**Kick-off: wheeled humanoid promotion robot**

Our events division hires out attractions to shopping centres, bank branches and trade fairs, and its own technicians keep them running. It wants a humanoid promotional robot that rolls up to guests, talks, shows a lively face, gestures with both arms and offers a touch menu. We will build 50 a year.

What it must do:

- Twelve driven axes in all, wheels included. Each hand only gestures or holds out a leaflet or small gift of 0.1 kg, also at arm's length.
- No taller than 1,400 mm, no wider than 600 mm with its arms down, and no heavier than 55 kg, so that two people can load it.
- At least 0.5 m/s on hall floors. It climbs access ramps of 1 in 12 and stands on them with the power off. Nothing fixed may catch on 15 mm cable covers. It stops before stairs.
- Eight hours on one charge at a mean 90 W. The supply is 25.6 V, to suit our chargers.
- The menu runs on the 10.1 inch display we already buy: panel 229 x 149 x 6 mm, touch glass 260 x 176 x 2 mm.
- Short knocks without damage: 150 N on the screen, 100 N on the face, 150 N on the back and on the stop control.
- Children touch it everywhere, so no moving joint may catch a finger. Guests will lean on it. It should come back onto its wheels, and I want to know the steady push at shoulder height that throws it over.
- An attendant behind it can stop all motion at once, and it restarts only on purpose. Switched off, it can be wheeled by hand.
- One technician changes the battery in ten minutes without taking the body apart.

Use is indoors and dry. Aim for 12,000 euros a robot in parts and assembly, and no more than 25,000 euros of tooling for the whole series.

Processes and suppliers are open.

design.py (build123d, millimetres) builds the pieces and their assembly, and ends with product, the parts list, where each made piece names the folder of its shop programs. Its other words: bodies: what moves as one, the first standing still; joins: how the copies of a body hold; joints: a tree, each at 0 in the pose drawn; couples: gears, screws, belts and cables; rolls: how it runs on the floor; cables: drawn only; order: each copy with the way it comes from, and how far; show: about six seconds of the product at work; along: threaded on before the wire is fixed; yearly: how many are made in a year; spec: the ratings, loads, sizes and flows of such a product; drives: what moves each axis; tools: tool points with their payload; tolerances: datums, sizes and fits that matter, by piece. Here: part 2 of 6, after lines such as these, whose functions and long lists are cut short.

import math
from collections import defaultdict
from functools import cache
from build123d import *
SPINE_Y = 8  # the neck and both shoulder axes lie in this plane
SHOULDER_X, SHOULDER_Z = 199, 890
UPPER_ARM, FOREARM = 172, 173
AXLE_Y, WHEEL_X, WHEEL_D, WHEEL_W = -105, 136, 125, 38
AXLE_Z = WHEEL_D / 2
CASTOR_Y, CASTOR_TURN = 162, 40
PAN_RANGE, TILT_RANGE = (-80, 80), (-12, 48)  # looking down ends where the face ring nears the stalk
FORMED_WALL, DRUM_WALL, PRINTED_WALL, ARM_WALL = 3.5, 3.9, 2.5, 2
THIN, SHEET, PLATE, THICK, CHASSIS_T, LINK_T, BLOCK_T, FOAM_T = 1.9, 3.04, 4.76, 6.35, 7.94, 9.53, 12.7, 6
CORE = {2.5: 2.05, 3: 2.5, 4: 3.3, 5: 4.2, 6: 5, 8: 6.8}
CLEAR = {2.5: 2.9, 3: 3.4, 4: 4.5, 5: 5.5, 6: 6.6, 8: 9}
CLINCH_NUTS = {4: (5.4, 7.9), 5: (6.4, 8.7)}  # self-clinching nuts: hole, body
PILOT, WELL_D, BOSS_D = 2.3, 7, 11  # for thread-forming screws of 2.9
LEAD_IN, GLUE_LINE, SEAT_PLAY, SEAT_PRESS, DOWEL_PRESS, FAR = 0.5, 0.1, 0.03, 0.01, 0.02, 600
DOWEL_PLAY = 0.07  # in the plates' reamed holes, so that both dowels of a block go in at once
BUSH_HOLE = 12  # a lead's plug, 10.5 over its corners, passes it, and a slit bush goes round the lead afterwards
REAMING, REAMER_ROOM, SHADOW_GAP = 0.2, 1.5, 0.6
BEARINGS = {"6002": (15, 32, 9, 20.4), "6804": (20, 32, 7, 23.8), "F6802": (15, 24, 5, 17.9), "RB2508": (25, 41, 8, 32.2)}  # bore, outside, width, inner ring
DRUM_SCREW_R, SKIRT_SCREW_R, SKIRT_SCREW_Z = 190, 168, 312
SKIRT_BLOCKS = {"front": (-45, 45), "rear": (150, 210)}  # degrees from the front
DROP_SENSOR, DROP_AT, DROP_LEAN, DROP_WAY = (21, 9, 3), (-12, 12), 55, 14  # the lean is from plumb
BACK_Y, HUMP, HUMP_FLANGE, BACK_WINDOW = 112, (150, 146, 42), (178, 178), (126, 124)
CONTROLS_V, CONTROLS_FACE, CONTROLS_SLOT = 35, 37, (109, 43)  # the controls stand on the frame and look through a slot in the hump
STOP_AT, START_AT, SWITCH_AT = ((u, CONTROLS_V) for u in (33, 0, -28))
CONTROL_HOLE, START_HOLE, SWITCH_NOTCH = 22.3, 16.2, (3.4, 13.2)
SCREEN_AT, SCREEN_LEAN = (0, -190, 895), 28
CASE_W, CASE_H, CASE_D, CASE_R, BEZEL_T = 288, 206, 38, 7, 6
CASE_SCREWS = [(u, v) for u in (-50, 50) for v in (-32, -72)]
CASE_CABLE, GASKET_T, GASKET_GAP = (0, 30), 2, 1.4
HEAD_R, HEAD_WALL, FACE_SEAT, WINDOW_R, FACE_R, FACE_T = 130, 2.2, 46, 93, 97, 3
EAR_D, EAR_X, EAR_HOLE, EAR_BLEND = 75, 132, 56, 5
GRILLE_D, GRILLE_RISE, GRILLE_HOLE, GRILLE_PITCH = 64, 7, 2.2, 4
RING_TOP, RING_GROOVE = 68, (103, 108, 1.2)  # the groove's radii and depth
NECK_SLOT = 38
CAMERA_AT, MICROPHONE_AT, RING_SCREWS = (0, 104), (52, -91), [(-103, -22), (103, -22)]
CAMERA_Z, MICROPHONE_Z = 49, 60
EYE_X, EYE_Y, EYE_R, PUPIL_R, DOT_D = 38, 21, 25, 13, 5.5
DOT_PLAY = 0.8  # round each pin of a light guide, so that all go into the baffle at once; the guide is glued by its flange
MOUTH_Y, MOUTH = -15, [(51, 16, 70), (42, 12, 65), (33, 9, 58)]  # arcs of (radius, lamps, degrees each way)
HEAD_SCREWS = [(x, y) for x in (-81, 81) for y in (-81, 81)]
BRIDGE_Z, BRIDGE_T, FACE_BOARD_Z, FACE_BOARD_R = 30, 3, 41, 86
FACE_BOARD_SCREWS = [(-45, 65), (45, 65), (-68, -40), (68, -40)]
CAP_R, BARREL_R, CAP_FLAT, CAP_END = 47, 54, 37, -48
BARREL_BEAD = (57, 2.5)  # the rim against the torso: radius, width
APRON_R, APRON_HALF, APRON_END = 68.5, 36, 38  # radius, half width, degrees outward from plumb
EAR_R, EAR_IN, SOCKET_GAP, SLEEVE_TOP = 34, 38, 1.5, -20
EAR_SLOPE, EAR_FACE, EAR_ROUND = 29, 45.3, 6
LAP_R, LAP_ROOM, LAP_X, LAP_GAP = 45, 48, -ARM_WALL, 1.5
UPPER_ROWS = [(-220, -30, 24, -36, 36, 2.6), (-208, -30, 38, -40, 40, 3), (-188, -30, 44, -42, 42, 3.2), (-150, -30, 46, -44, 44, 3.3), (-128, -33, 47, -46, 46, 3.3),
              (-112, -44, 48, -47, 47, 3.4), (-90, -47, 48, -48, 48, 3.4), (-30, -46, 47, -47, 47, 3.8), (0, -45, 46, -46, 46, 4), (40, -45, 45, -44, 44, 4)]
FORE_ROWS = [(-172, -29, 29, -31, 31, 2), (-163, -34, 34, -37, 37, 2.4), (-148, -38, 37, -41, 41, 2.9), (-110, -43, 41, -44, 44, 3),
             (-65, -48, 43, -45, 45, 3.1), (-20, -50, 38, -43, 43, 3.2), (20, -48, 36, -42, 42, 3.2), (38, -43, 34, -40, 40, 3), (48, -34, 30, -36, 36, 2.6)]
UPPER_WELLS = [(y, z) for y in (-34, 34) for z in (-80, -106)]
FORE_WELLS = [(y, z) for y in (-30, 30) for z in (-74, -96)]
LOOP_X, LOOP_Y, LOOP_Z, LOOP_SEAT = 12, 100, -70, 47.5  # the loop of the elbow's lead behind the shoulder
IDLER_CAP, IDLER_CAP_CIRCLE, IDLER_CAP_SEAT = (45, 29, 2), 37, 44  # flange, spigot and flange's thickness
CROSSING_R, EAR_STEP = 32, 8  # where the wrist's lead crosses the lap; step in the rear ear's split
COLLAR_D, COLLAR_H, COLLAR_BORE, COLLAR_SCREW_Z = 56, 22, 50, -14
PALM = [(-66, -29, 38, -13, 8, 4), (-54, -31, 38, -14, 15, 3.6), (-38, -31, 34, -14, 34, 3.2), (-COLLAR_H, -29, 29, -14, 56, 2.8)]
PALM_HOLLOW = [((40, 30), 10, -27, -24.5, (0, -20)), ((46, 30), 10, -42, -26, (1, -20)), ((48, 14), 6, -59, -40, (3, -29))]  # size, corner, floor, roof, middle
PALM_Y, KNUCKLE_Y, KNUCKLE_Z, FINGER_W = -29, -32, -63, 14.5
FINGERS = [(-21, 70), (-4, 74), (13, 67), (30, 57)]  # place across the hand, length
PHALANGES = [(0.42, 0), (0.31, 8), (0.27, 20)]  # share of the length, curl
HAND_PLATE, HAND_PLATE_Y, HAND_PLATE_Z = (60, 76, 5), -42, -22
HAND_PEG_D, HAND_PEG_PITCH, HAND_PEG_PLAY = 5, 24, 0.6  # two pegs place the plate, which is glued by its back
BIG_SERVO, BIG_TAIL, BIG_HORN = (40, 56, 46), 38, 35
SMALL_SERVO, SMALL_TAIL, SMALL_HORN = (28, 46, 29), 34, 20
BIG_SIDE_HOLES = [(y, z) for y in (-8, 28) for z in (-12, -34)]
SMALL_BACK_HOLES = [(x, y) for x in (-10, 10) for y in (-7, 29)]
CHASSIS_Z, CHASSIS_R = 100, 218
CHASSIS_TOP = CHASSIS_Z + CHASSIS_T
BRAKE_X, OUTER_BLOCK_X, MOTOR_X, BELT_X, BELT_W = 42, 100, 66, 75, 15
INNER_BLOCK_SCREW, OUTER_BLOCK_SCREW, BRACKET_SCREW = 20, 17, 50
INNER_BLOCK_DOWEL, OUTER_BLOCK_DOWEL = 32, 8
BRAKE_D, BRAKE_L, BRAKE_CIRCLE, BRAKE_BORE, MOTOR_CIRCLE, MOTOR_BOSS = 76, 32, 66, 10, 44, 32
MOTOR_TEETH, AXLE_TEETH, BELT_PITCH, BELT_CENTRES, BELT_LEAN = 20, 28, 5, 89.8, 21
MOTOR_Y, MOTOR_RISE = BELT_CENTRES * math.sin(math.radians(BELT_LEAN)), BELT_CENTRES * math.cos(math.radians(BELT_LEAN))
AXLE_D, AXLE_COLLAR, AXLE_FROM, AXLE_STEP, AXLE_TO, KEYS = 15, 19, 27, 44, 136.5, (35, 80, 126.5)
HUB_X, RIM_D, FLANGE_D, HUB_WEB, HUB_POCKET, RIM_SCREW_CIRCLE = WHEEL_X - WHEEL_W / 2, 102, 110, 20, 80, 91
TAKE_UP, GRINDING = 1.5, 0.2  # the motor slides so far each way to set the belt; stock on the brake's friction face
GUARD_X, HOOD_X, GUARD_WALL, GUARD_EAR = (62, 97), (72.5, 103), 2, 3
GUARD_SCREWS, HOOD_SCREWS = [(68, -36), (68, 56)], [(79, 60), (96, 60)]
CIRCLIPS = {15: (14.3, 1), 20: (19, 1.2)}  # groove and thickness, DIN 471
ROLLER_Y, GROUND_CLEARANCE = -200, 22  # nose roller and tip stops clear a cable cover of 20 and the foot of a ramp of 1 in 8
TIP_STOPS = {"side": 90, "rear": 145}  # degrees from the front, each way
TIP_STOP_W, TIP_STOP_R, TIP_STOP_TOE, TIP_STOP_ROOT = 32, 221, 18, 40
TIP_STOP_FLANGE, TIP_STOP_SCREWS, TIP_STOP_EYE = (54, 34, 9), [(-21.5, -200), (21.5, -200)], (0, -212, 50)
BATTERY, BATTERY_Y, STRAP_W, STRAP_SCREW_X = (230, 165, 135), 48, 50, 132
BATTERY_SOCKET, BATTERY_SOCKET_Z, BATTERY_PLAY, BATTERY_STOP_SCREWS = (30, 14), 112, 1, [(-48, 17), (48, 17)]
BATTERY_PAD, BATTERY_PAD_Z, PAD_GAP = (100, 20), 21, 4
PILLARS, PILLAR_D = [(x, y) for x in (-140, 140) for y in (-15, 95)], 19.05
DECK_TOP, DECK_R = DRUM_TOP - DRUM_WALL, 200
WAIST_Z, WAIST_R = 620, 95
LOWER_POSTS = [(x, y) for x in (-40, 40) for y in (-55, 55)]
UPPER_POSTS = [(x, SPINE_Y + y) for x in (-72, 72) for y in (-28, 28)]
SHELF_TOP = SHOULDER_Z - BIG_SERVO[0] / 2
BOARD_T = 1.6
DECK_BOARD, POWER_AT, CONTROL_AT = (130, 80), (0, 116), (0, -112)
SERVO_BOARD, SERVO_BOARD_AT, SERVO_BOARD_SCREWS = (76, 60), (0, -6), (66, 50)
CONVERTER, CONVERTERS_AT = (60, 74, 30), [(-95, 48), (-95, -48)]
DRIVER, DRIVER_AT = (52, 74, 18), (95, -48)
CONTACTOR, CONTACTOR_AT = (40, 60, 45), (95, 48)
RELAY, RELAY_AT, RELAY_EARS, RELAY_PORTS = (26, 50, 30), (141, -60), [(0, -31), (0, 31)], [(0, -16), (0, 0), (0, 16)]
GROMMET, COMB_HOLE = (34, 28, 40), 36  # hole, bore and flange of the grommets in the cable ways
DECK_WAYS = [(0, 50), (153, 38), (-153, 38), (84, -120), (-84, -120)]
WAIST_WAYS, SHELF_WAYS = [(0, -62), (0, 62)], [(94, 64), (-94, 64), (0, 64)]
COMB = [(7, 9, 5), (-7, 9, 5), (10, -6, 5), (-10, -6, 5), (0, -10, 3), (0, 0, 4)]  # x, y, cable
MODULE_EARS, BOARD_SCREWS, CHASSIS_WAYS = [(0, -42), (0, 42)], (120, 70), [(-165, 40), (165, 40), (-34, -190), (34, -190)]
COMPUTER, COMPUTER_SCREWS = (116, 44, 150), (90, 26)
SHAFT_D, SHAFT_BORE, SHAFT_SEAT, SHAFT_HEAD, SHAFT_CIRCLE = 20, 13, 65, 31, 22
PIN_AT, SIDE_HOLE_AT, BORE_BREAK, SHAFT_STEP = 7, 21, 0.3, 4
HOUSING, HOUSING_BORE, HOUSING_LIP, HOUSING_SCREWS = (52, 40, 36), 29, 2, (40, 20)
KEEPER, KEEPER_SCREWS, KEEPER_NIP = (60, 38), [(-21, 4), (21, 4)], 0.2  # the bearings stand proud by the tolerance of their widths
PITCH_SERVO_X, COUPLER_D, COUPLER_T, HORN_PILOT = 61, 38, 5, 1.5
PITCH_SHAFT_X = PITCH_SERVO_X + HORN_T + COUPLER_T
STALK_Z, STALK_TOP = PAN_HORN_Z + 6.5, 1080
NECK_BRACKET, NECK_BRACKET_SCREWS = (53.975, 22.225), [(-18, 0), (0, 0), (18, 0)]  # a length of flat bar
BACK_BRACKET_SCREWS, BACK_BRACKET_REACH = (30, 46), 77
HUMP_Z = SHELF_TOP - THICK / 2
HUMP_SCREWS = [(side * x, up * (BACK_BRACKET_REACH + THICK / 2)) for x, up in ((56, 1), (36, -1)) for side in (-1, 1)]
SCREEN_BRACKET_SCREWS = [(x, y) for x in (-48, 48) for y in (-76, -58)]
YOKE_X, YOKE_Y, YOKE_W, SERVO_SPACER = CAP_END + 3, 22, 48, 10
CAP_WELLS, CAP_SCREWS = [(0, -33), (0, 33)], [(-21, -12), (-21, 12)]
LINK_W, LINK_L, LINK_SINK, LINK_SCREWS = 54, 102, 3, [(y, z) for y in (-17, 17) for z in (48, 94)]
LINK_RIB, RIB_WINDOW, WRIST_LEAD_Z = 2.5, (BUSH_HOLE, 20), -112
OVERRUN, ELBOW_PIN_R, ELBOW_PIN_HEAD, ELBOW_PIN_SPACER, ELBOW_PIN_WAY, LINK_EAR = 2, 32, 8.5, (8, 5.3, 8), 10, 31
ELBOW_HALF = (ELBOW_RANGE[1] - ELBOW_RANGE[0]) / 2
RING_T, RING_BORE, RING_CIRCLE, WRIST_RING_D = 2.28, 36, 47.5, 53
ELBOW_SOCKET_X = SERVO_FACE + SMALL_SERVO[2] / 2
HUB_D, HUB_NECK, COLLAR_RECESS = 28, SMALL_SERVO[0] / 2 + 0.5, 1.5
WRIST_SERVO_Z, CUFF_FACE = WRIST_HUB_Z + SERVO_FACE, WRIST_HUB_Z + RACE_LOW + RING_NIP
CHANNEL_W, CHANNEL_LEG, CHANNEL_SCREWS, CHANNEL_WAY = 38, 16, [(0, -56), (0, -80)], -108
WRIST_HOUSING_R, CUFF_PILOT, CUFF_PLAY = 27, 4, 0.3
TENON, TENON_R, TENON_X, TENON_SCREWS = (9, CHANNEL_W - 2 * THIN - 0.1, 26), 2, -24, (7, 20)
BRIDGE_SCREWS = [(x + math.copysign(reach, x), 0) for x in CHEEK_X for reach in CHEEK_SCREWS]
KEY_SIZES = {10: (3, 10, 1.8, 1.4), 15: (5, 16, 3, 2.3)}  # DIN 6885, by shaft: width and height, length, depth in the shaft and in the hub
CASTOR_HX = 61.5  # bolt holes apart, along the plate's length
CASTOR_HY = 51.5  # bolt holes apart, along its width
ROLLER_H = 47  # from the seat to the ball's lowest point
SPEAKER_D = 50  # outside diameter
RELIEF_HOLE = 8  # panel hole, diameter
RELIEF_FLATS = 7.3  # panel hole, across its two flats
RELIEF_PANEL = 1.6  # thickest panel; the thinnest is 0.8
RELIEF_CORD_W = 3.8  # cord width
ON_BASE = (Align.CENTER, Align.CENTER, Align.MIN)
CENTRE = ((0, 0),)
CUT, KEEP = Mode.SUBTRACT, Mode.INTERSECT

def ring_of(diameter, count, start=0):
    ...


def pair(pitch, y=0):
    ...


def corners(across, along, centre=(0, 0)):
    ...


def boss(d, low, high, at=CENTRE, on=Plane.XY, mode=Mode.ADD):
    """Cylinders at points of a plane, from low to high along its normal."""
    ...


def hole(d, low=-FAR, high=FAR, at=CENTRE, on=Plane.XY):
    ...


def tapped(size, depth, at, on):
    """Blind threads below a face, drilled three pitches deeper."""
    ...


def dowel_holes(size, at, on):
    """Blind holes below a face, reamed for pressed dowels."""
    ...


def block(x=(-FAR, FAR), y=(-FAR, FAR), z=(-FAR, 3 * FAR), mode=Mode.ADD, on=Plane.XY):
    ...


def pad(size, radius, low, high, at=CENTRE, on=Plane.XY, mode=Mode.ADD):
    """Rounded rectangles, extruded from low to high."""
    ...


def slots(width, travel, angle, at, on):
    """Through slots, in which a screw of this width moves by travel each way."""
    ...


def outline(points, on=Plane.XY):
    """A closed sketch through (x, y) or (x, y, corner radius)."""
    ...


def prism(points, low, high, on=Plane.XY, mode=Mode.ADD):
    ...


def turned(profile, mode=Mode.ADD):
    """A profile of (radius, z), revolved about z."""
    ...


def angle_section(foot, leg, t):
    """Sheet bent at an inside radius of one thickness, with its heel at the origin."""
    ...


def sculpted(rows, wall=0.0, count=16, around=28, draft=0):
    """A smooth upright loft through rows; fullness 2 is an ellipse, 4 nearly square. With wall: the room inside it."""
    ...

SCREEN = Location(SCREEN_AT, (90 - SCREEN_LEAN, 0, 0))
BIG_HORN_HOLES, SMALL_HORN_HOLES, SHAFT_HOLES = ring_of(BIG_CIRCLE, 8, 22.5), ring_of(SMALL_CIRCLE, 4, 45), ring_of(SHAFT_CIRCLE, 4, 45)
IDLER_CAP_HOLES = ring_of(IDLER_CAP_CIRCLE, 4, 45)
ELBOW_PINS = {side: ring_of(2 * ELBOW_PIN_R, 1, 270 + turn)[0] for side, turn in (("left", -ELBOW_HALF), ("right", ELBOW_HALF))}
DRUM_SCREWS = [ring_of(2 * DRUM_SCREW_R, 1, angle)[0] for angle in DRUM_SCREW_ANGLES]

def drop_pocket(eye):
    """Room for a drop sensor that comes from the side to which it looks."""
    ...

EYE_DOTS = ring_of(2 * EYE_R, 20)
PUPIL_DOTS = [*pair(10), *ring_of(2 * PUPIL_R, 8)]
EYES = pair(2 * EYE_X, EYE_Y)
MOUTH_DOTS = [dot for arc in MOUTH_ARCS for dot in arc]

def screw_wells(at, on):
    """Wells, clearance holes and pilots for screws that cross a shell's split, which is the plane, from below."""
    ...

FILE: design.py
@cache
def head_shell():
    with BuildPart() as room:
        Sphere(HEAD_R - HEAD_WALL, rotation=(0, 0, 90))
        boss(EAR_D - 2 * HEAD_WALL, HEAD_WALL - EAR_X, EAR_X - HEAD_WALL, on=Plane.YZ)
        block(z=(FACE_SEAT - PRINTED_WALL, FAR), mode=CUT)
        block(y=(-22, 22), z=(BRIDGE_Z, BRIDGE_Z + BRIDGE_T), mode=CUT)  # bridge for the cheeks, with a rib on each edge
        for y in (-22, 19.5):
            block(y=(y, y + PRINTED_WALL), z=(BRIDGE_Z, BRIDGE_Z + 7), mode=CUT)
        hole(BOSS_D, -FAR, 15, HEAD_SCREWS)
        hole(8, 0, FAR, HEAD_SCREWS)
        hole(8, FACE_SEAT - 10, FAR, RING_SCREWS)
    with BuildPart() as ears:
        boss(EAR_D, -EAR_X, EAR_X, on=Plane.YZ)
        fillet(ears.edges().filter_by(GeomType.CIRCLE), 3)
    with BuildPart() as shell:
        Sphere(HEAD_R, rotation=(0, 0, 90))
        add(ears.part)
        fillet([edge for edge in shell.edges().filter_by(GeomType.CIRCLE) if abs(edge.radius - EAR_D / 2) < 0.01 and abs((edge @ 0).length - HEAD_R) < 0.01], EAR_BLEND)
        block(z=(FACE_SEAT, FAR), mode=CUT)
        add(room.part, mode=CUT)
        hole(2 * FACE_BOARD_R + 6, FACE_SEAT - PRINTED_WALL - 1, FAR)
        hole(EAR_HOLE, on=Plane.YZ)
        slot_end = -HEAD_R * math.cos(math.radians(TILT_RANGE[1] + 12))
        prism([(-NECK_SLOT / 2, -200), (NECK_SLOT / 2, -200), (NECK_SLOT / 2, slot_end, 12), (-NECK_SLOT / 2, slot_end, 12)], -FAR, FACE_SEAT - PRINTED_WALL, mode=CUT)
        screw_wells(HEAD_SCREWS, Plane.XY)
        hole(PILOT, FACE_SEAT - 9, FAR, RING_SCREWS)
        hole(BUSH_HOLE, FACE_SEAT - 4, FAR, [CAMERA_AT, MICROPHONE_AT])  # their plugs pass here
        hole(CLEAR[4], BRIDGE_Z, FACE_SEAT, BRIDGE_SCREWS)
    return shell.part


def make_head_front():
    with BuildPart() as front:
        add(head_shell())
        block(z=(0, FAR), mode=KEEP)
    return front.part


def make_head_rear():
    with BuildPart() as rear:
        add(head_shell())
        block(z=(-FAR, 0), mode=KEEP)
        turned([(HEAD_R - 0.8, 0), (HEAD_R + 1, 0), (HEAD_R + 1, -1.8)], CUT)  # the seam
    return rear.part


def make_face_ring():
    window_top = FACE_SEAT + 2 * FACE_T + GASKET_GAP
    foot = math.sqrt(HEAD_R**2 - FACE_SEAT**2)
    with BuildPart() as channel:
        turned([(FACE_R + 2.5, FACE_SEAT), (foot - 2.5, FACE_SEAT), (113.5, 58), (109, 59), (107, 65), (103, 65), (FACE_R + 2.5, 60)])
        hole(15, at=[CAMERA_AT, MICROPHONE_AT, *RING_SCREWS])
    with BuildPart() as ring:
        turned([(FACE_R + 0.3, FACE_SEAT), (foot, FACE_SEAT), (115.3, 60, 1.5), (112, 61), (110.5, RING_TOP, 1.5), (101, RING_TOP, 1.5), (99, 63), (96.5, 62, 1.5), (WINDOW_R, window_top), (FACE_R + 0.3, window_top)])
        add(channel.part, mode=CUT)
        inner, outer, depth = RING_GROOVE
        turned([(inner, RING_TOP), (inner + 0.5, RING_TOP - depth), (outer - 0.5, RING_TOP - depth), (outer, RING_TOP)], CUT)
        boss(14, 60, RING_TOP + 1, [CAMERA_AT])
        hole(10 + 2 * GLUE_LINE, at=[CAMERA_AT])
        hole(9.7 + 2 * GLUE_LINE, 0, MICROPHONE_Z, [MICROPHONE_AT])
        hole(2, at=[MICROPHONE_AT])
        hole(CLEAR[3], at=RING_SCREWS)
        hole(6, 64, FAR, RING_SCREWS)
    return ring.part


def make_face_window():
    with BuildPart() as window:
        boss(2 * FACE_R, 0, FACE_T)
    return window.part


def make_window_gasket():
    """Takes up the scatter of the window's thickness"""
    with BuildPart() as gasket:
        boss(2 * FACE_R, 0, GASKET_T)
        hole(2 * WINDOW_R)
    return gasket.part


def make_baffle():
    """Keeps each lamp's light to its own dot; its back lies on z = 0."""
    with BuildPart() as baffle:
        boss(2 * FACE_R, 0, FACE_T)
        boss(7, FACE_BOARD_Z + BOARD_T - FACE_SEAT, 0, FACE_BOARD_SCREWS)
        hole(1.7, -FAR, FACE_T - 1, FACE_BOARD_SCREWS)
        hole(DOT_D + DOT_PLAY, at=MOUTH_DOTS + [(x + u, y + v) for x, y in EYES for u, v in EYE_DOTS])
        hole(3, at=[(x + u, y + v) for x, y in EYES for u, v in PUPIL_DOTS])
    return baffle.part


def make_eye_light_guide():
    with BuildPart() as guide:
        boss(2 * EYE_R + 9, -1.2, 0)
        hole(2 * EYE_R - 9)
        boss(DOT_D, 0, FACE_T, EYE_DOTS)
    return guide.part


def make_mouth_light_guide():
    with BuildPart() as guide:
        boss(2 * MOUTH[0][0] + 9, -1.2, 0, [(0, MOUTH_Y)])
        hole(2 * MOUTH[-1][0] - 9, at=[(0, MOUTH_Y)])
        block(y=(MOUTH_Y - 13, FAR), mode=CUT)
        boss(DOT_D, 0, FACE_T, MOUTH_DOTS)
    return guide.part


def make_ear_cap():
    """A domed grille; its groove is bonded to the head's front half, and the rear half slides into it."""
    r, neck = GRILLE_D / 2, EAR_HOLE / 2 - GLUE_LINE
    with BuildPart() as cap:
        with BuildSketch(Plane.XZ):
            with BuildLine():
                TangentArc((0, GRILLE_RISE), (r, 1.5), tangent=(1, 0))
                Polyline((r, 1.5), (r, GLUE_LINE), (neck, GLUE_LINE), (neck, -HEAD_WALL - GLUE_LINE), (r - 2.5, -HEAD_WALL - GLUE_LINE), (r - 2.5, -5),
                         (SPEAKER_D / 2 + GLUE_LINE, -5), (SPEAKER_D / 2 + GLUE_LINE, 0), (SPEAKER_D / 2 - 3, 0), (SPEAKER_D / 2 - 3, 2.6))
                TangentArc((0, GRILLE_RISE - 1.8), (SPEAKER_D / 2 - 3, 2.6), tangent=(1, 0))
                Line((0, GRILLE_RISE - 1.8), (0, GRILLE_RISE))
            make_face()
        revolve(axis=Axis.Z)
        for rings, floor in ((range(1, 6), -FAR), (range(6, 8), 1.5)):  # over the speaker's rim the holes are blind
            hole(GRILLE_HOLE, floor, FAR, [p for k in rings for p in ring_of(2 * GRILLE_PITCH * k, 6 * k, 30 / k)])
    return cap.part


# ---------------------------------------------------------------- Arm shells
def cap_ball(grow):
    """The shoulder's ball and the barrel that reaches from it to the torso."""
    lean = math.atan2(BARREL_R - CAP_R, -CAP_END)
    r, end = CAP_R + grow, CAP_END - grow
    touch = (r * math.sin(lean), r * math.cos(lean))
    with BuildPart() as ball:
        with BuildSketch(Plane.XZ.rotated((180, 0, 0))):
            with BuildLine():
                Polyline((r, 0), (end, 0), (end, BARREL_R + grow), touch)
                RadiusArc(touch, (r, 0), r)
            make_face()
        revolve(axis=Axis.X)
    return ball.part


def cap_skin(wall=0.0):
    r, reach, end = EAR_R + 2.5 + wall, APRON_R + 5, math.radians(APRON_END)
    with BuildPart() as past_apron:
        block(y=(-APRON_HALF - wall, APRON_HALF + wall), z=(-FAR, 0))
        Sphere(APRON_R - wall, rotation=(90, 0, 90), mode=CUT)
    with BuildPart() as cap:
        add(cap_ball(-wall))
        if not wall:
            revolve(outline([(CAP_END, 0), (CAP_END, BARREL_BEAD[0]), (CAP_END + BARREL_BEAD[1], BARREL_BEAD[0], 1.5), (CAP_END + BARREL_BEAD[1], 0)]), Axis.X)
        apex = -wall / math.cos(end)
        prism([(apex, 0), (CAP_END + wall, 0), (CAP_END + wall, -reach), (apex + reach * math.tan(end), -reach)], wall - APRON_HALF, APRON_HALF - wall, Plane.XZ)
        add(past_apron.part, mode=CUT)
        for low, high in ((CAP_FLAT - wall, 80), (-80, wall - CAP_FLAT)):  # flats for the upper arm's ears
            prism([(-r, -80), (80, -80), (80, r), (-r, r, r)], low, high, Plane.XZ, CUT)
    return cap.part


@cache
def cap_shell():
    with BuildPart() as room:
        add(cap_skin(ARM_WALL))
        block(x=(-FAR, YOKE_X), mode=CUT)
        hole(BOSS_D, -FAR, 14, CAP_WELLS, Plane.YZ)
        hole(7, 0, FAR, CAP_WELLS, Plane.YZ)
    with BuildPart() as cap:
        add(cap_skin())
        add(room.part, mode=CUT)
        hole(BIG_HORN + 3, 0, FAR, on=Plane.XZ)
        hole(20, -FAR, 0, on=Plane.XZ)
        hole(SHAFT_HEAD + 0.5, -FAR, -30, on=Plane.YZ)
        screw_wells(CAP_WELLS, Plane.YZ)
        with Locations(Plane((CAP_END, 0, 0), (0, 1, 0), (-1, 0, 0))), Locations(*CAP_SCREWS):
            CounterSinkHole(CLEAR[3] / 2, 3.36, 4, 90)
    return cap.part


@cache
def make_left_shoulder_barrel():
    with BuildPart() as barrel:
        add(cap_shell())
        block(x=(-FAR, 0), mode=KEEP)
    return barrel.part


def make_right_shoulder_barrel():
    with BuildPart() as barrel:
        mirror(make_left_shoulder_barrel(), Plane.YZ)
    return barrel.part


def shadow_gap(wells):
    """What the rim of an outer half stands back, so that its seam shows and its bosses seat first."""
    with BuildPart() as gap:
        block(x=(0, SHADOW_GAP))
        hole(BOSS_D - 1, at=wells, on=Plane.YZ)
    return gap.part


def make_shoulder_dome():
    with BuildPart() as dome:
        add(cap_shell())
        block(x=(0, FAR), mode=KEEP)
        add(shadow_gap(CAP_WELLS), mode=CUT)
        hole(BIG_HORN + 3, -FAR, 0, on=Plane.XZ)  # turned half round, it fits the right arm
    return dome.part


def round_off_lap(z, way, wall):
    """Ends a link in a half round about the elbow's axis at z; way is the side on which it ends."""
    with BuildSketch(Plane.YZ) as waste:
        with Locations((0, z + way * 50)):
            Rectangle(200, 100)
        with Locations((0, z)):
            Circle(LAP_R - wall, mode=CUT)
    extrude(waste.sketch, 100, both=True, mode=CUT)


def upper_skin(wall=0.0):
    step = LAP_ROOM + wall - UPPER_ARM
    with BuildPart() as arm:
        add(sculpted(UPPER_ROWS, wall, 26))
        round_off_lap(-UPPER_ARM, -1, wall)
        prism([(-70, -300), (70, -300), (70, step + 22), (28, step, 30), (-14, step, 60), (-70, step + 22)], -100, LAP_X + wall, Plane.YZ, CUT)
    return arm.part


def ears_outline():
    """The upper arm's ears, seen from the front, with their rounded rim."""
    under, apex = -BARREL_R + 4, EAR_R / math.tan(math.radians(EAR_SLOPE / 2))
    foot = apex - (70 + EAR_R) / math.tan(math.radians(EAR_SLOPE))
    front = Plane.XZ * outline([(-70, -300), (70, -300), (70, foot), (-EAR_R, apex, EAR_R), (-EAR_R, under, 8), (-70, under)])
    middle = offset(front, -EAR_ROUND - 1)
    with BuildPart() as ears:
        extrude(front, EAR_FACE, both=True)
        fillet(ears.edges().filter_by(Plane.XZ), EAR_ROUND)
        extrude(middle, 80, both=True)
    return ears.part


def link_ribs():
    """Two bulkheads and two webs, which box the link's four posts in and tie them to the walls"""
    (front, low), (rear, high) = ((y, z - UPPER_ARM) for y, z in (LINK_SCREWS[0], LINK_SCREWS[-1]))
    span, half = (LINK_T + 1, FAR), LINK_RIB / 2
    with BuildPart() as ribs:
        for z in (low, high):
            block(span, z=(z - half, z + half))
        for y in (front, rear):
            block(span, (y - half, y + half), (low, high))
        pad(RIB_WINDOW, 5, -FAR, 0, [(ELBOW_SOCKET_X, 0)], mode=CUT)  # ways for the elbow's and the wrist's lead
        hole(BUSH_HOLE, -FAR, low + half, [(ELBOW_SOCKET_X, CROSSING_R)])
        hole(BUSH_HOLE, -FAR, 0, [(ELBOW_SOCKET_X, WRIST_LEAD_Z)], Plane.XZ)
    return ribs.part


@cache
def upper_shell():
    ears = ears_outline()
    with BuildPart() as room:
        add(upper_skin(ARM_WALL))
        block(z=(SLEEVE_TOP - ARM_WALL, FAR), mode=CUT)
        hole(BOSS_D, at=UPPER_WELLS, on=Plane.YZ)
        hole(8, LINK_T, FAR, [(y, z - UPPER_ARM) for y, z in LINK_SCREWS], Plane.YZ)
        add(link_ribs(), mode=CUT)
    with BuildPart() as mouth:
        Sphere(APRON_R + SOCKET_GAP, rotation=(90, 0, 90))
        block((-FAR, 0), (-EAR_IN, EAR_IN), mode=KEEP)
    with BuildPart() as socket:
        add(cap_ball(SOCKET_GAP))
        block(x=(-FAR, -EAR_R), mode=CUT)
        add(mouth.part)
        block(z=(SLEEVE_TOP, 80))
        block(y=(-EAR_IN, EAR_IN), mode=KEEP)
    with BuildPart() as arm:
        add(upper_skin())
        add(room.part, mode=CUT)
        add(ears, mode=KEEP)
        add(socket.part, mode=CUT)
        hole(CLEAR[3], 0, FAR, BIG_HORN_HOLES, Plane.XZ)
        hole(WELL_D, EAR_IN + 6.5, FAR, BIG_HORN_HOLES, Plane.XZ)
        hole(IDLER_CAP[1] + 0.6, -FAR, 0, on=Plane.XZ)  # the idler cap finds its place on the pin before it is screwed tight
        hole(IDLER_CAP[0] + 0.6, -FAR, -IDLER_CAP_SEAT, on=Plane.XZ)
        hole(PILOT, -FAR, 0, IDLER_CAP_HOLES, Plane.XZ)
        relief = Plane((LOOP_X, LOOP_SEAT, LOOP_Z), (1, 0, 0), (0, 1, 0))
        hole(13, 0, 5, on=relief)
        hole(13, -5, -RELIEF_PANEL, on=relief)
        with BuildSketch(relief):  # for the strain relief
            Circle(RELIEF_HOLE / 2)
            Rectangle(RELIEF_FLATS, RELIEF_HOLE + 1, mode=KEEP)
            Rectangle(LOOP_X, RELIEF_CORD_W + 0.2, align=(Align.MAX, Align.CENTER))  # the lead is laid in from the split
        extrude(amount=5, both=True, mode=CUT)
        hole(33, -10, 1, [(0, -UPPER_ARM)], Plane.YZ)
        hole(BUSH_HOLE, -10, 1, [(CROSSING_R, -UPPER_ARM)], Plane.YZ)
        hole(ELBOW_PIN_WAY, -10, 1, [ELBOW_PINS["left"]], Plane.YZ.shift_origin((0, 0, -UPPER_ARM)))
        screw_wells(UPPER_WELLS, Plane.YZ)
        hole(PILOT, LINK_T, LINK_T + 12, [(y, z - UPPER_ARM) for y, z in LINK_SCREWS], Plane.YZ)
    return arm.part


def inner_side():
    """The inner half's share of the upper arm; the step lets it slide up past the idler pin."""
    with BuildPart() as side:
        block(x=(-FAR, 0))
        block((-EAR_STEP, 0), (0, FAR), (0, FAR), CUT)
    return side.part


@cache
def make_left_upper_arm_outer():
    with BuildPart() as seam:
        add(shadow_gap(UPPER_WELLS))
        block(y=(0, FAR), z=(0, FAR), mode=CUT)
    with BuildPart() as half:
        add(upper_shell())
        add(inner_side(), mode=CUT)
        add(seam.part, mode=CUT)
    return half.part


@cache
def make_left_upper_arm_inner():
    with BuildPart() as half:
        add(upper_shell())
        add(inner_side(), mode=KEEP)
    return half.part


def make_right_upper_arm_outer():
    with BuildPart() as half:
        mirror(make_left_upper_arm_outer(), Plane.YZ)
    return half.part


def make_right_upper_arm_inner():
    with BuildPart() as half:
        mirror(make_left_upper_arm_inner(), Plane.YZ)
    return half.part


FORE_SPLIT = LAP_X - LAP_GAP - ARM_WALL


def fore_skin(wall=0.0):
    step = -LAP_ROOM - wall
    with BuildPart() as arm:
        add(sculpted(FORE_ROWS, wall, 22))
        round_off_lap(0, 1, wall)
        prism([(70, 100), (-70, 100), (-70, step - 42), (-18, step, 35), (18, step, 35), (70, step - 42)], LAP_X - LAP_GAP - wall, 100, Plane.YZ, CUT)
    return arm.part


def wrist_housing_plan(play=0.0):
    """Corners of the wrist housing, with the tenon toward -x and the servo's tail toward +y."""
    r, back, side, tail = (size + play for size in (WRIST_HOUSING_R, TENON[0] / 2 - TENON_X, TENON[1] / 2, SMALL_TAIL + 1))
    return [(-back, -side, 2), (-12, -r, 12), (r, -r, r - 1), (r, 15 + play, 20), (13 + play, tail, 6), (-13 - play, tail, 6), (-back, side, 2)]


@cache
def fore_shell():
    with BuildPart() as room:
        add(fore_skin(ARM_WALL))
        block(z=(-FAR, CUFF_FACE + CUFF_PILOT), mode=CUT)  # the cuff is solid
        hole(BOSS_D, at=FORE_WELLS, on=Plane.YZ)
        hole(8, FORE_SPLIT + 1, FAR, CHANNEL_SCREWS, Plane.YZ)
    with BuildPart() as arm:
        add(fore_skin())
        add(room.part, mode=CUT)
        hole(HUB_D + 0.4, -10, 0, on=Plane.YZ)
        with BuildSketch(Plane.YZ):  # the wrist's lead and the end pin run in these slots as the elbow bends
            SlotArc(Edge.make_circle(CROSSING_R, start_angle=-OVERRUN, end_angle=180 + OVERRUN), 8)
            SlotArc(Edge.make_circle(ELBOW_PIN_R, start_angle=270 - ELBOW_HALF - OVERRUN, end_angle=270 + ELBOW_HALF + OVERRUN), ELBOW_PIN_WAY)
        extrude(amount=FORE_SPLIT - 1, mode=CUT)
        hole(WRIST_RING_D + 1, -FAR, CUFF_FACE)
        for way in SIDES.values():  # the housing's tail points back in the left arm and forward in the right
            prism([(x, way * y, r) for x, y, r in wrist_housing_plan(CUFF_PLAY)], CUFF_FACE - 1, CUFF_FACE + CUFF_PILOT, mode=CUT)
        screw_wells(FORE_WELLS, Plane.YZ.offset(FORE_SPLIT))
    return arm.part


def make_forearm_outer():
    with BuildPart() as half:
        add(fore_shell())
        block(x=(-FAR, FORE_SPLIT), z=(WRIST_SERVO_Z, FAR), mode=CUT)
        boss(8, -HUB_NECK, FORE_SPLIT + 1, CHANNEL_SCREWS, Plane.YZ)
        hole(PILOT, -HUB_NECK, -1, CHANNEL_SCREWS, Plane.YZ)
    return half.part


def make_forearm_inner():
    with BuildPart() as half:
        add(fore_shell())
        block(x=(-FAR, FORE_SPLIT), z=(WRIST_SERVO_Z + 0.3, FAR), mode=KEEP)
    return half.part


def digit(length):
    """Three phalanges that hang from a knuckle at the origin and curl toward +y."""
    joint, width = Vector(), FINGER_W
    with BuildPart() as finger:
        for share, curl in PHALANGES:
            frame = Location(joint, (curl, 0, 0))
            with BuildPart(mode=Mode.PRIVATE) as bone:
                Box(width, width - 0.5, share * length, align=(Align.CENTER, Align.CENTER, Align.MAX))
                fillet(bone.edges(), 4)
            add(bone.part.moved(frame))
            boss(width - 3, -width / 2 + 1, width / 2 - 1, [(joint.Y, joint.Z)], Plane.YZ)
            boss(4, -width / 2 - 0.7, width / 2 + 0.7, [(joint.Y, joint.Z)], Plane.YZ)
            joint, width = (frame * Pos(0, 0, 0.5 - share * length)).position, width - 1
    return finger.part


@cache
def make_left_hand():
    with BuildPart() as hand:
        add(sculpted(PALM, count=8).moved(Pos(0, PALM_Y, 0)))
        pad((44, 36), 10, COLLAR_D / 2 + 1.5, -HAND_PLATE_Y + 1, [(0, -20)], Plane.XZ)  # the back rises in front of the collar
        block(y=(-FAR, HAND_PLATE_Y), mode=CUT)
        boss(COLLAR_BORE - 0.3, -COLLAR_H, -8)
        for x, length in FINGERS:
            add(digit(length).moved(Pos(x, KNUCKLE_Y, KNUCKLE_Z)))
        add(digit(58).moved(Location((-24, -12, -38), (-3, 8, 0)) * Rot(0, 0, -90)))
        pad((32, 42), 14, -COLLAR_H - 3, 0, mode=CUT)
        for size, radius, low, high, at in PALM_HOLLOW:
            pad(size, radius, low, high, [at], mode=CUT)
        hole(PILOT, -COLLAR_BORE / 2, COLLAR_BORE / 2, [(0, COLLAR_SCREW_Z)], Plane.YZ)
        hole(HAND_PEG_D + HAND_PEG_PLAY, -HAND_PLATE_Y - 5, FAR, pair(HAND_PEG_PITCH, HAND_PLATE_Z), Plane.XZ)
    return hand.part


def make_right_hand():
    with BuildPart() as hand:
        mirror(make_left_hand(), Plane.YZ)
    return hand.part


def make_hand_plate():
    with BuildPart() as plate:
        pad(HAND_PLATE, 27, 0, HAND_PLATE[2])
        fillet(plate.edges().group_by(Axis.Z)[-1], 2.5)
        boss(HAND_PEG_D, -4, 0, pair(HAND_PEG_PITCH))
    return plate.part


# ---------------------------------------------------------------- Chassis and wheel drives
SIDES = {"left": 1, "right": -1}
INNER_BLOCK_MID, OUTER_BLOCK_MID = BRAKE_X + BLOCK_T / 2, OUTER_BLOCK_X + BLOCK_T / 2
BLOCK_TOP = CHASSIS_Z - AXLE_Z
BLOCK_FACE = Plane((0, BLOCK_TOP, BLOCK_T / 2), (1, 0, 0), (0, 1, 0))
BRAKE_HOLES, MOTOR_HOLES, RIM_HOLES = ring_of(BRAKE_CIRCLE, 3, 30), ring_of(MOTOR_CIRCLE, 4, -BELT_LEAN), ring_of(RIM_SCREW_CIRCLE, 6)
STRAP_SCREWS = corners(2 * STRAP_SCREW_X, STRAP_W / 2)
BATTERY_BACK = BATTERY_Y + BATTERY[1] / 2 + PAD_GAP
CASTOR_SCREWS = corners(CASTOR_HX, CASTOR_HY, (0, CASTOR_Y))
AXLE_CLIP, PULLEY_STOP = BRAKE_X + BLOCK_T, BELT_X + BELT_W + 1
AXLE_GROOVE = (AXLE_CLIP - 0.1, AXLE_CLIP + CIRCLIPS[15][1])

ROLLER_POST_L = CHASSIS_Z - ROLLER_H - GROUND_CLEARANCE
TIP_STOP_SEATS = {f"{side} {name}": Rot(0, 0, way * angle) for side, way in SIDES.items() for name, angle in TIP_STOPS.items()}
TIP_STOP_SENSOR = Location(TIP_STOP_EYE, (180 - DROP_LEAN, 0, 0))


def both_drives(points):
    """Points of the left drive on the chassis, and those of the right one, which is turned half round."""
    return [(side * x, AXLE_Y + side * y) for side in SIDES.values() for x, y in points]


def make_chassis():
    with BuildPart() as chassis:
        boss(2 * CHASSIS_R, 0, CHASSIS_T)
        pad((140, 112), 6, 0, CHASSIS_T, both_drives([(HUB_X + 68, 0)]), mode=CUT)  # wheels
        pad((76, 52), 6, 0, CHASSIS_T, [(0, AXLE_Y)], mode=CUT)  # brakes
        pad((BELT_W + 8, 60), 5, 0, CHASSIS_T, both_drives([(BELT_X + BELT_W / 2, 16)]), mode=CUT)  # belts
        hole(GROMMET[0], at=CHASSIS_WAYS)
        hole(CLEAR[8], at=[*PILLARS, (0, ROLLER_Y)])
        hole(5 + DOWEL_PLAY, at=both_drives([(x, way * y) for x, y in ((INNER_BLOCK_MID, INNER_BLOCK_DOWEL), (OUTER_BLOCK_MID, OUTER_BLOCK_DOWEL)) for way in (-1, 1)]))
        hole(CLEAR[6], at=both_drives([(x, way * y) for x, y in ((INNER_BLOCK_MID, INNER_BLOCK_SCREW), (OUTER_BLOCK_MID, OUTER_BLOCK_SCREW)) for way in (-1, 1)]))
        hole(6, at=both_drives([(INNER_BLOCK_MID, BRACKET_SCREW)]) + [(x, BATTERY_Y + y) for x, y in STRAP_SCREWS])
        hole(6, at=[(x, BATTERY_BACK + y) for x, y in BATTERY_STOP_SCREWS])
        hole(8, at=CASTOR_SCREWS)
        hole(4, at=both_drives(GUARD_SCREWS + HOOD_SCREWS))
        for seat in TIP_STOP_SEATS.values():
            hole(5, at=TIP_STOP_SCREWS, on=Plane(seat))
    return chassis.part


def bearing_seat(bearing, mouth, depth, through):
    """An H7 seat with a lead-in, from the face at mouth down to a shoulder."""
    r, way = BEARINGS[bearing][1] / 2, math.copysign(1, depth)
    turned([(0, mouth), (r + LEAD_IN, mouth), (r, mouth - way * LEAD_IN), (r, mouth - depth), (0, mouth - depth)], CUT)
    hole(through)


def make_brake_block():
    with BuildPart() as support:
        prism([(-41, BLOCK_TOP), (41, BLOCK_TOP), (41, 4, 10), (0, -55, 14), (-41, 4, 10)], GRINDING, BLOCK_T)
        bearing_seat("6002", BLOCK_T, BEARINGS["6002"][2], 27)
        hole(4, at=BRAKE_HOLES)
        tapped(6, 12, pair(2 * INNER_BLOCK_SCREW), BLOCK_FACE)
        dowel_holes(5, pair(2 * INNER_BLOCK_DOWEL), BLOCK_FACE)
    return support.part


def make_wheel_block():
    with BuildPart() as support:
        prism([(-26, BLOCK_TOP), (26, BLOCK_TOP), (26, -22, 20), (-26, -22, 20)], 0, BLOCK_T)
        bearing_seat("6002", BLOCK_T, BEARINGS["6002"][2], 27)
        tapped(6, 12, pair(2 * OUTER_BLOCK_SCREW), BLOCK_FACE)
        dowel_holes(5, pair(2 * OUTER_BLOCK_DOWEL), BLOCK_FACE)
    return support.part


def groove(outer, inner, low, high):
    turned([(inner / 2, low), (outer, low), (outer, high), (inner / 2, high)], CUT)


def keyway(bore, low, high):
    """DIN 6885 keyway in a hub, toward +x."""
    width, _, _, depth = KEY_SIZES[bore]
    block((0, bore / 2 + depth), (-width / 2, width / 2), (low, high), CUT)


# The wheel's screw clamps hub, spacer and the bearing's inner ring against the collar.
AXLE_INNER_END = [(BRAKE_BORE / 2 - LEAD_IN, AXLE_FROM), (BRAKE_BORE / 2, AXLE_FROM + LEAD_IN), (BRAKE_BORE / 2, AXLE_STEP), (AXLE_D / 2 - LEAD_IN, AXLE_STEP), (AXLE_D / 2, AXLE_STEP + LEAD_IN),
                  (AXLE_D / 2, PULLEY_STOP), (AXLE_COLLAR / 2, PULLEY_STOP)]
AXLE_WHEEL_END = [(AXLE_D / 2 - LEAD_IN, AXLE_TO), (AXLE_D / 2, AXLE_TO - LEAD_IN), (AXLE_D / 2, OUTER_BLOCK_X), (AXLE_COLLAR / 2, OUTER_BLOCK_X)]
KEYSEATS = [(z, d / 2 - KEY_SIZES[d][2], *KEY_SIZES[d][:2]) for z, d in zip(KEYS, (BRAKE_BORE, AXLE_D, AXLE_D))]  # place, floor, width, length


def make_axle():
    with BuildPart() as axle:
        turned([(0, AXLE_FROM), *AXLE_INNER_END, *AXLE_WHEEL_END[::-1], (0, AXLE_TO)])
        groove(AXLE_D, CIRCLIPS[15][0], *AXLE_GROOVE)
        for z, floor, width, length in KEYSEATS:
            with BuildSketch(Plane.YZ.offset(floor)), Locations((0, z)):
                SlotOverall(length, width, rotation=90)
            extrude(amount=5, mode=CUT)
        tapped(6, 12, CENTRE, Plane.XY.offset(AXLE_TO))
    return axle.part


def make_roller_post():
    with BuildPart() as leg:
        boss(PILLAR_D, 0, ROLLER_POST_L)
        hole(8)
    return leg.part


def make_tip_stop():
    """A foot under the chassis's edge, just inside the drum, with a drop sensor that looks out under the rim."""
    with BuildPart() as foot:
        prism([(-TIP_STOP_R, CHASSIS_Z), (-TIP_STOP_R, GROUND_CLEARANCE, 3), (TIP_STOP_TOE - TIP_STOP_R, GROUND_CLEARANCE, 6), (TIP_STOP_ROOT - TIP_STOP_R, CHASSIS_Z)],
              -TIP_STOP_W / 2, TIP_STOP_W / 2, Plane.YZ)
        pad(TIP_STOP_FLANGE, 5, CHASSIS_Z - TIP_STOP_FLANGE[2], CHASSIS_Z, [(0, TIP_STOP_SCREWS[0][1])])
        drop_pocket(Plane(TIP_STOP_SENSOR))
        pad((DROP_WAY, DROP_SENSOR[1] - 1), 2, -FAR, 0, on=Plane(TIP_STOP_SENSOR), mode=CUT)
        hole(CLEAR[5], at=TIP_STOP_SCREWS)
    return foot.part


def sleeve(outer, inner, length):
    with BuildPart() as tube:
        boss(outer, 0, length)
        hole(inner)
    return tube.part


WHEEL_SPACER = (20, AXLE_D + 0.1, HUB_X - OUTER_BLOCK_X - BEARINGS["6002"][2])
RIM_W = WHEEL_W - 3
HUB_OUTSIDE = [(FLANGE_D / 2 - LEAD_IN, 0), (FLANGE_D / 2, LEAD_IN), (FLANGE_D / 2, 3), (RIM_D / 2, 3), (RIM_D / 2, RIM_W - 1), (RIM_D / 2 - 1, RIM_W)]
HUB_INSIDE = [(HUB_POCKET / 2, RIM_W), (HUB_POCKET / 2, HUB_WEB + 1), (HUB_POCKET / 2 - 1, HUB_WEB), (AXLE_D / 2, HUB_WEB), (AXLE_D / 2, LEAD_IN), (AXLE_D / 2 + LEAD_IN, 0)]


def make_wheel_spacer():
    return sleeve(*WHEEL_SPACER)


def make_wheel_hub():
    with BuildPart() as hub:
        turned(HUB_OUTSIDE + HUB_INSIDE)
        keyway(AXLE_D, 0, HUB_WEB)
        tapped(4, 9, RIM_HOLES, Plane.XY.offset(RIM_W))
    return hub.part


def make_wheel_face():
    with BuildPart() as face:
        boss(FLANGE_D, 0, SHEET)
        hole(28)
        hole(CLEAR[4], at=RIM_HOLES)
        for k in range(3):
            prism([(-25, -21, 3), (25, -21, 3), (0, -50, 5)], 0, SHEET, Plane.XY.rotated((0, 0, 120 * k)), CUT)
    return face.part


MOTOR_HEIGHT = AXLE_Z + MOTOR_RISE - CHASSIS_TOP


def make_motor_bracket():
    """Its heel lies at the origin, its foot toward +x."""
    with BuildPart() as bracket:
        prism(angle_section(31, 80, SHEET), -32, 32, Plane.XZ)
        prism([(-32, 0), (32, 0), (32, MOTOR_HEIGHT + 31, 25), (-32, MOTOR_HEIGHT + 31, 25)], -1, 40, Plane.YZ, KEEP)
        slots(MOTOR_BOSS + 0.3, TAKE_UP, 90 + BELT_LEAN, [(0, MOTOR_HEIGHT)], Plane.YZ)
        slots(CLEAR[5], MOTOR_CIRCLE / 2 + TAKE_UP, 90 + BELT_LEAN, [(0, MOTOR_HEIGHT)], Plane.YZ)
        slots(CLEAR[5], TAKE_UP, 90 + BELT_LEAN, [(-u, MOTOR_HEIGHT + v) for u, v in MOTOR_HOLES[::2]], Plane.YZ)
        hole(CLEAR[6], at=[(MOTOR_X + SHEET - INNER_BLOCK_MID, MOTOR_Y - y) for y in (INNER_BLOCK_SCREW, BRACKET_SCREW)])
    return bracket.part


def make_belt_guard():
    """Closes the axle's pulley under the chassis; the axle is z, y is up."""
    with BuildPart() as guard:
        block((GUARD_SCREWS[0][1] - 7, GUARD_SCREWS[1][1] + 7), (BLOCK_TOP - GUARD_EAR, BLOCK_TOP), (GUARD_X[0], GUARD_X[0] + 12))
        for wall, mode in ((0, Mode.ADD), (GUARD_WALL, CUT)):
            r = 29 - wall
            prism([(-r, BLOCK_TOP), (-r, -r, r - 1), (24 - 0.7 * wall, -r, r - 1), (49 - wall, BLOCK_TOP)], GUARD_X[0] + wall, GUARD_X[1] - wall, mode=mode)
        pad((AXLE_COLLAR + 3, 2 * BLOCK_TOP), 10, 0, FAR, [(0, BLOCK_TOP - AXLE_COLLAR / 2 - 1.5)], mode=CUT)
        hole(CLEAR[4], -BLOCK_TOP, 0, [(y, x) for x, y in GUARD_SCREWS], Plane.XZ)
    return guard.part


def make_belt_hood():
    """Closes the motor's pulley above the chassis, in the guard's frame."""
    foot, lean = CHASSIS_TOP - AXLE_Z, math.tan(math.radians(BELT_LEAN))
    with BuildPart() as hood:
        block((MOTOR_Y, HOOD_SCREWS[0][1] + 6), (foot, foot + GUARD_EAR), HOOD_X)
        for wall, mode in ((0, Mode.ADD), (GUARD_WALL, CUT)):
            r, front, top = 23 - wall, wall - 12, MOTOR_RISE + 24 - wall
            prism([(front, foot), (MOTOR_Y + r, foot), (MOTOR_Y + r, top, r - 1), (front + (top - foot) * lean, top, r - 1)], HOOD_X[0], HOOD_X[1] - wall, mode=mode)
        hole(13, -foot - 8, 0, [(y, OUTER_BLOCK_MID) for y in (-OUTER_BLOCK_SCREW, OUTER_BLOCK_SCREW)], Plane.XZ)
        hole(CLEAR[4], at=[(y, x) for x, y in HOOD_SCREWS], on=Plane.XZ)
    return hood.part


def channel_section(width, leg, t):
    """A U of sheet, width across its outside."""
    w = width / 2
    return [(-w, leg), (-w, 0, 2 * t), (w, 0, 2 * t), (w, leg), (w - t, leg), (w - t, t, t), (t - w, t, t), (t - w, leg)]


def make_battery_tray():
    with BuildPart() as tray:
        heel = -BATTERY[1] / 2 - THIN
        prism([(heel + y, z, *r) for y, z, *r in angle_section(BATTERY[1], 25, THIN)], -BATTERY[0] / 2, BATTERY[0] / 2, Plane.YZ)
        pad((2 * STRAP_SCREW_X + 22, STRAP_W), 4, 0, THIN)
        hole(CLEAR[6], at=STRAP_SCREWS)
    return tray.part


def make_battery_stop():
    with BuildPart() as stop:
        prism(angle_section(27, 35, SHEET), -60, 60, Plane.YZ)
        hole(CLEAR[6], at=BATTERY_STOP_SCREWS)
    return stop.part


def make_battery_pad():
    with BuildPart() as foam:
        pad(BATTERY_PAD, 3, 0, FOAM_T)
    return foam.part


def make_battery_strap():
    """A fixed hoop, through which the battery slides."""
    w, h, end, t = BATTERY[0] / 2 + BATTERY_PLAY, BATTERY[2] + BATTERY_PLAY, STRAP_SCREW_X + 11, SHEET
    half = [(w, h, t), (w, 0, 2 * t), (end, 0, 0), (end, t, 0), (w + t, t, t), (w + t, h + t, 2 * t)]
    with BuildPart() as strap:
        prism(half + [(-x, z, r) for x, z, r in reversed(half)], -STRAP_W / 2, STRAP_W / 2, Plane.XZ)
        hole(CLEAR[6] + 0.4, at=STRAP_SCREWS)
    return strap.part


# ---------------------------------------------------------------- Column
PILLAR_L, LOWER_POST_L, UPPER_POST_L = DECK_TOP - THICK - CHASSIS_TOP, WAIST_Z - DECK_TOP, SHELF_TOP - THICK - WAIST_Z - PLATE
MODULE_SCREWS = [(x + u, y + v) for x, y in (*CONVERTERS_AT, DRIVER_AT, CONTACTOR_AT) for u, v in MODULE_EARS] + [(RELAY_AT[0] + u, RELAY_AT[1] + v) for u, v in RELAY_EARS]
STANDOFFS = corners(*BOARD_SCREWS, POWER_AT) + corners(*BOARD_SCREWS, CONTROL_AT) + corners(*SERVO_BOARD_SCREWS, SERVO_BOARD_AT)
SKIRT_SCREWS = [ring_of(2 * SKIRT_SCREW_R, 1, a - 90)[0] for angles in SKIRT_BLOCKS.values() for a in angles]
HOUSING_AT = SHAFT_SEAT - KEEPER_NIP - HOUSING[2]
HOUSING_MID = HOUSING_AT + HOUSING[2] / 2
PITCH_HOUSING_SCREWS = [p for side in SIDES.values() for p in corners(*HOUSING_SCREWS[::-1], (side * (PITCH_SHAFT_X + HOUSING_MID), SPINE_Y))]
PITCH_HOUSING_DOWELS = [(side * (PITCH_SHAFT_X + HOUSING_MID), SPINE_Y + y) for side in SIDES.values() for y, _ in pair(HOUSING_SCREWS[0])]
PITCH_SERVO_SCREWS = [(side * (PITCH_SERVO_X + z), SPINE_Y + y) for side in SIDES.values() for y, z in BIG_SIDE_HOLES]
PAN_SERVO_SCREWS = [(x, SPINE_Y + y) for x, y in SMALL_BACK_HOLES]
NECK_BRACKET_Y, BACK_BRACKET_Y = SPINE_Y - (HOUSING[1] + NECK_BRACKET[1]) / 2, BACK_Y - FORMED_WALL
NECK_BRACKET_H = STALK_Z + HOUSING_AT + HOUSING[2] - SHELF_TOP
POST_SIDE = [(10, -9.2), (10, -3), (8.2, -3), (8.2, -5.5), (7, -5.5), (4.5, -3), (4.5, 3), (7, 5.5), (8.2, 5.5), (8.2, 3), (10, 3), (10, 9.2)]  # 20 x 20, slot 6
POST_OUTLINE = [p for c, s in ((1, 0), (0, 1), (-1, 0), (0, -1)) for p in [(x * c - y * s, x * s + y * c) for x, y in POST_SIDE]]
UNDERSIDE = Plane((0, 0, 0), (1, 0, 0), (0, 0, -1))


def make_pillar():
    with BuildPart() as pillar:
        boss(PILLAR_D, 0, PILLAR_L)
        for end in (UNDERSIDE, Plane.XY.offset(PILLAR_L)):
            tapped(8, 16, CENTRE, end)
    return pillar.part


def post(length):
    with BuildPart() as profile:
        prism(POST_OUTLINE, 0, length)
        hole(CORE[6])
        hole(6, 0, 14)
        hole(6, length - 14, length)
    return profile.part


def make_lower_post():
    return post(LOWER_POST_L)


def make_upper_post():
    return post(UPPER_POST_L)


def make_deck():
    with BuildPart() as deck:
        boss(2 * DECK_R, 0, THICK)
        hole(GROMMET[0], at=DECK_WAYS)
        hole(CLEAR[8], at=PILLARS)
        hole(CLEAR[6], at=LOWER_POSTS)
        hole(5, at=DRUM_SCREWS + SKIRT_SCREWS)
        hole(4, at=MODULE_SCREWS)
        hole(3, at=STANDOFFS)
    return deck.part


def make_waist_plate():
    with BuildPart() as plate:
        boss(2 * WAIST_R, 0, PLATE)
        hole(COMB_HOLE, at=WAIST_WAYS)
        hole(CLEAR[6], at=LOWER_POSTS + UPPER_POSTS)
        hole(CLEAR[4], at=corners(*COMPUTER_SCREWS))
    return plate.part


def make_cable_comb():
    """A foam plug that grips the column's cables in the waist plate; they are laid in through its slits."""
    with BuildPart() as comb:
        boss(COMB_HOLE + 2, 0, FOAM_T)
        for x, y, d in COMB:
            hole(d, at=[(x, y)])
            block((0, COMB_HOLE), (-0.5, 0.5), mode=CUT, on=Plane((x, y, 0), (x, y, 0) if x or y else (0, 1, 0)))
    return comb.part


def make_shoulder_plate():
    end = PITCH_SHAFT_X + SHAFT_SEAT + 1
    with BuildPart() as plate:
        prism([(-75, -86, 15), (75, -86, 15), (end, -30, 15), (end, 50, 15), (110, 88, 15), (-110, 88, 15), (-end, 50, 15), (-end, -30, 15)], 0, THICK)
        hole(GROMMET[0], at=SHELF_WAYS)
        hole(CLEAR[6], at=UPPER_POSTS + [(x, NECK_BRACKET_Y + y) for x, y in NECK_BRACKET_SCREWS])
        hole(CLEAR[5], at=PITCH_HOUSING_SCREWS)
        hole(4 + DOWEL_PLAY, at=PITCH_HOUSING_DOWELS)
        hole(CLEAR[3], at=PITCH_SERVO_SCREWS)
        hole(CLEAR[2.5], at=PAN_SERVO_SCREWS)
        hole(5, at=SCREEN_BRACKET_SCREWS)
        hole(5, at=[(x, BACK_BRACKET_Y - y) for x, _ in HUMP_SCREWS for y in BACK_BRACKET_SCREWS])
    return plate.part


def make_neck_bracket():
    with BuildPart() as bracket:
        Box(*NECK_BRACKET, NECK_BRACKET_H, align=ON_BASE)
        hole(CLEAR[5], at=corners(*HOUSING_SCREWS, (0, NECK_BRACKET_H - HOUSING[2] / 2)), on=Plane.XZ)
        tapped(6, 16, NECK_BRACKET_SCREWS, UNDERSIDE)
    return bracket.part


def make_back_bracket():
    with BuildPart() as bracket:
        prism(angle_section(BACK_BRACKET_SCREWS[1] + 9, BACK_BRACKET_REACH + 8, SHEET), -12, 12, Plane.XZ)
        hole(CLINCH_NUTS[4][0], at=[(0, BACK_BRACKET_REACH)], on=Plane.YZ)
        hole(CLEAR[5], at=[(x, 0) for x in BACK_BRACKET_SCREWS])
    return bracket.part


CONTROLS_Y, CONTROLS_RISE = BACK_Y + CONTROLS_FACE, HUMP_Z + CONTROLS_V - SHELF_TOP - SHEET
CONTROL_PANEL_SCREWS = [(x, BACK_BRACKET_Y - y) for x, height in HUMP_SCREWS if height > 0 for y in BACK_BRACKET_SCREWS]


def make_control_panel():
    """Lies on the upper back brackets, at z = 0, reaches out between them and turns up inside the hump."""
    half, top = CONTROLS_SLOT[0] / 2 + 2.5, CONTROLS_RISE + CONTROLS_SLOT[1] / 2 + 2.5
    plan = [(half, FAR, 0), (half, BACK_Y + 2, 3), (41, BACK_Y + 2, 3), (41, 98, 3), (68, 98, 3), (68, 53, 3), (26, 53, 3), (26, 88, 6)]
    face = Plane((0, CONTROLS_Y, CONTROLS_RISE - CONTROLS_V), (-1, 0, 0), (0, 1, 0))
    with BuildPart() as panel:
        prism([(CONTROLS_Y - y, z, *r) for y, z, *r in angle_section(CONTROLS_Y, top, SHEET)], -70, 70, Plane.YZ)
        prism(plan + [(-x, y, r) for x, y, r in reversed(plan)], 0, top, mode=KEEP)
        fillet(panel.edges().filter_by(Axis.Y).group_by(Axis.Z)[-1], 22)
        hole(CLEAR[5], at=CONTROL_PANEL_SCREWS)
        hole(CONTROL_HOLE, at=[STOP_AT, SWITCH_AT], on=face)  # 22 mm and 16 mm control devices, IEC 60947-5-1
        hole(START_HOLE, at=[START_AT], on=face)
        pad(SWITCH_NOTCH, 0.4, -SHEET, 0, [(SWITCH_AT[0], CONTROLS_V + SWITCH_NOTCH[1] / 2)], face, CUT)
    return panel.part


def make_screen_bracket():
    """Lies on the shoulder plate, at z = 0, and turns down behind the screen's seat."""
    seat = Pos(0, 0, -SHELF_TOP) * SCREEN * Pos(0, 0, -CASE_D - FORMED_WALL)
    front, back = ((seat * Pos(0, -83, w)).position for w in (0, -SHEET))
    lean = math.tan(math.radians(SCREEN_LEAN))
    with BuildPart() as bracket:
        prism([(-49, 0), (-49, SHEET), (front.Y + (SHEET - front.Z) * lean, SHEET, 2 * SHEET), (front.Y, front.Z), (back.Y, back.Z), (back.Y - back.Z * lean, 0, SHEET)], -59, 59, Plane.YZ)
        hole(CLEAR[5], at=SCREEN_BRACKET_SCREWS)
        hole(CLINCH_NUTS[5][0], -SHEET, 0, CASE_SCREWS, Plane(seat))
    return bracket.part


# ---------------------------------------------------------------- Joints of shoulders, neck, elbows and wrists
SEAT_DEPTH = HOUSING[2] - HOUSING_LIP
BEARING_SPACER = (BEARINGS["6804"][1] - 0.2, 28, SEAT_DEPTH + KEEPER_NIP - 2 * BEARINGS["6804"][2])
HOUSING_FOOT = Plane((0, -HOUSING[1] / 2, HOUSING[2] / 2), (1, 0, 0), (0, -1, 0))
SHAFT_CLIP = HOUSING_AT + HOUSING_LIP - CIRCLIPS[20][1]
SHAFT_GROOVE = (SHAFT_CLIP, SHAFT_CLIP + CIRCLIPS[20][1] + 0.1)
SHOULDER_SHAFT_L, STALK_L = SHOULDER_X + YOKE_X - PITCH_SHAFT_X, STALK_TOP - STALK_Z


def make_bearing_housing():
    with BuildPart() as housing:
        Box(*HOUSING, align=ON_BASE)
        bearing_seat("6804", HOUSING[2], SEAT_DEPTH, HOUSING_BORE)
        tapped(5, 10, KEEPER_SCREWS, Plane.XY.offset(HOUSING[2]))
        tapped(5, 10, corners(*HOUSING_SCREWS), HOUSING_FOOT)
        dowel_holes(4, pair(HOUSING_SCREWS[0]), HOUSING_FOOT)
    return housing.part


def make_bearing_keeper():
    """Covers the outer ring all round."""
    with BuildPart() as keeper:
        pad(KEEPER, 6, 0, SHEET)
        hole(HOUSING_BORE)
        hole(CLEAR[5], at=KEEPER_SCREWS)
    return keeper.part


def make_bearing_spacer():
    return sleeve(*BEARING_SPACER)


def shaft_profile(length):
    r, step, head = SHAFT_D / 2, 11.8, SHAFT_HEAD / 2
    return [(r - LEAD_IN, 0), (r, LEAD_IN), (r, SHAFT_SEAT), (step, SHAFT_SEAT), (step, SHAFT_SEAT + SHAFT_STEP), (head, SHAFT_SEAT + SHAFT_STEP), (head, length - LEAD_IN), (head - LEAD_IN, length)]
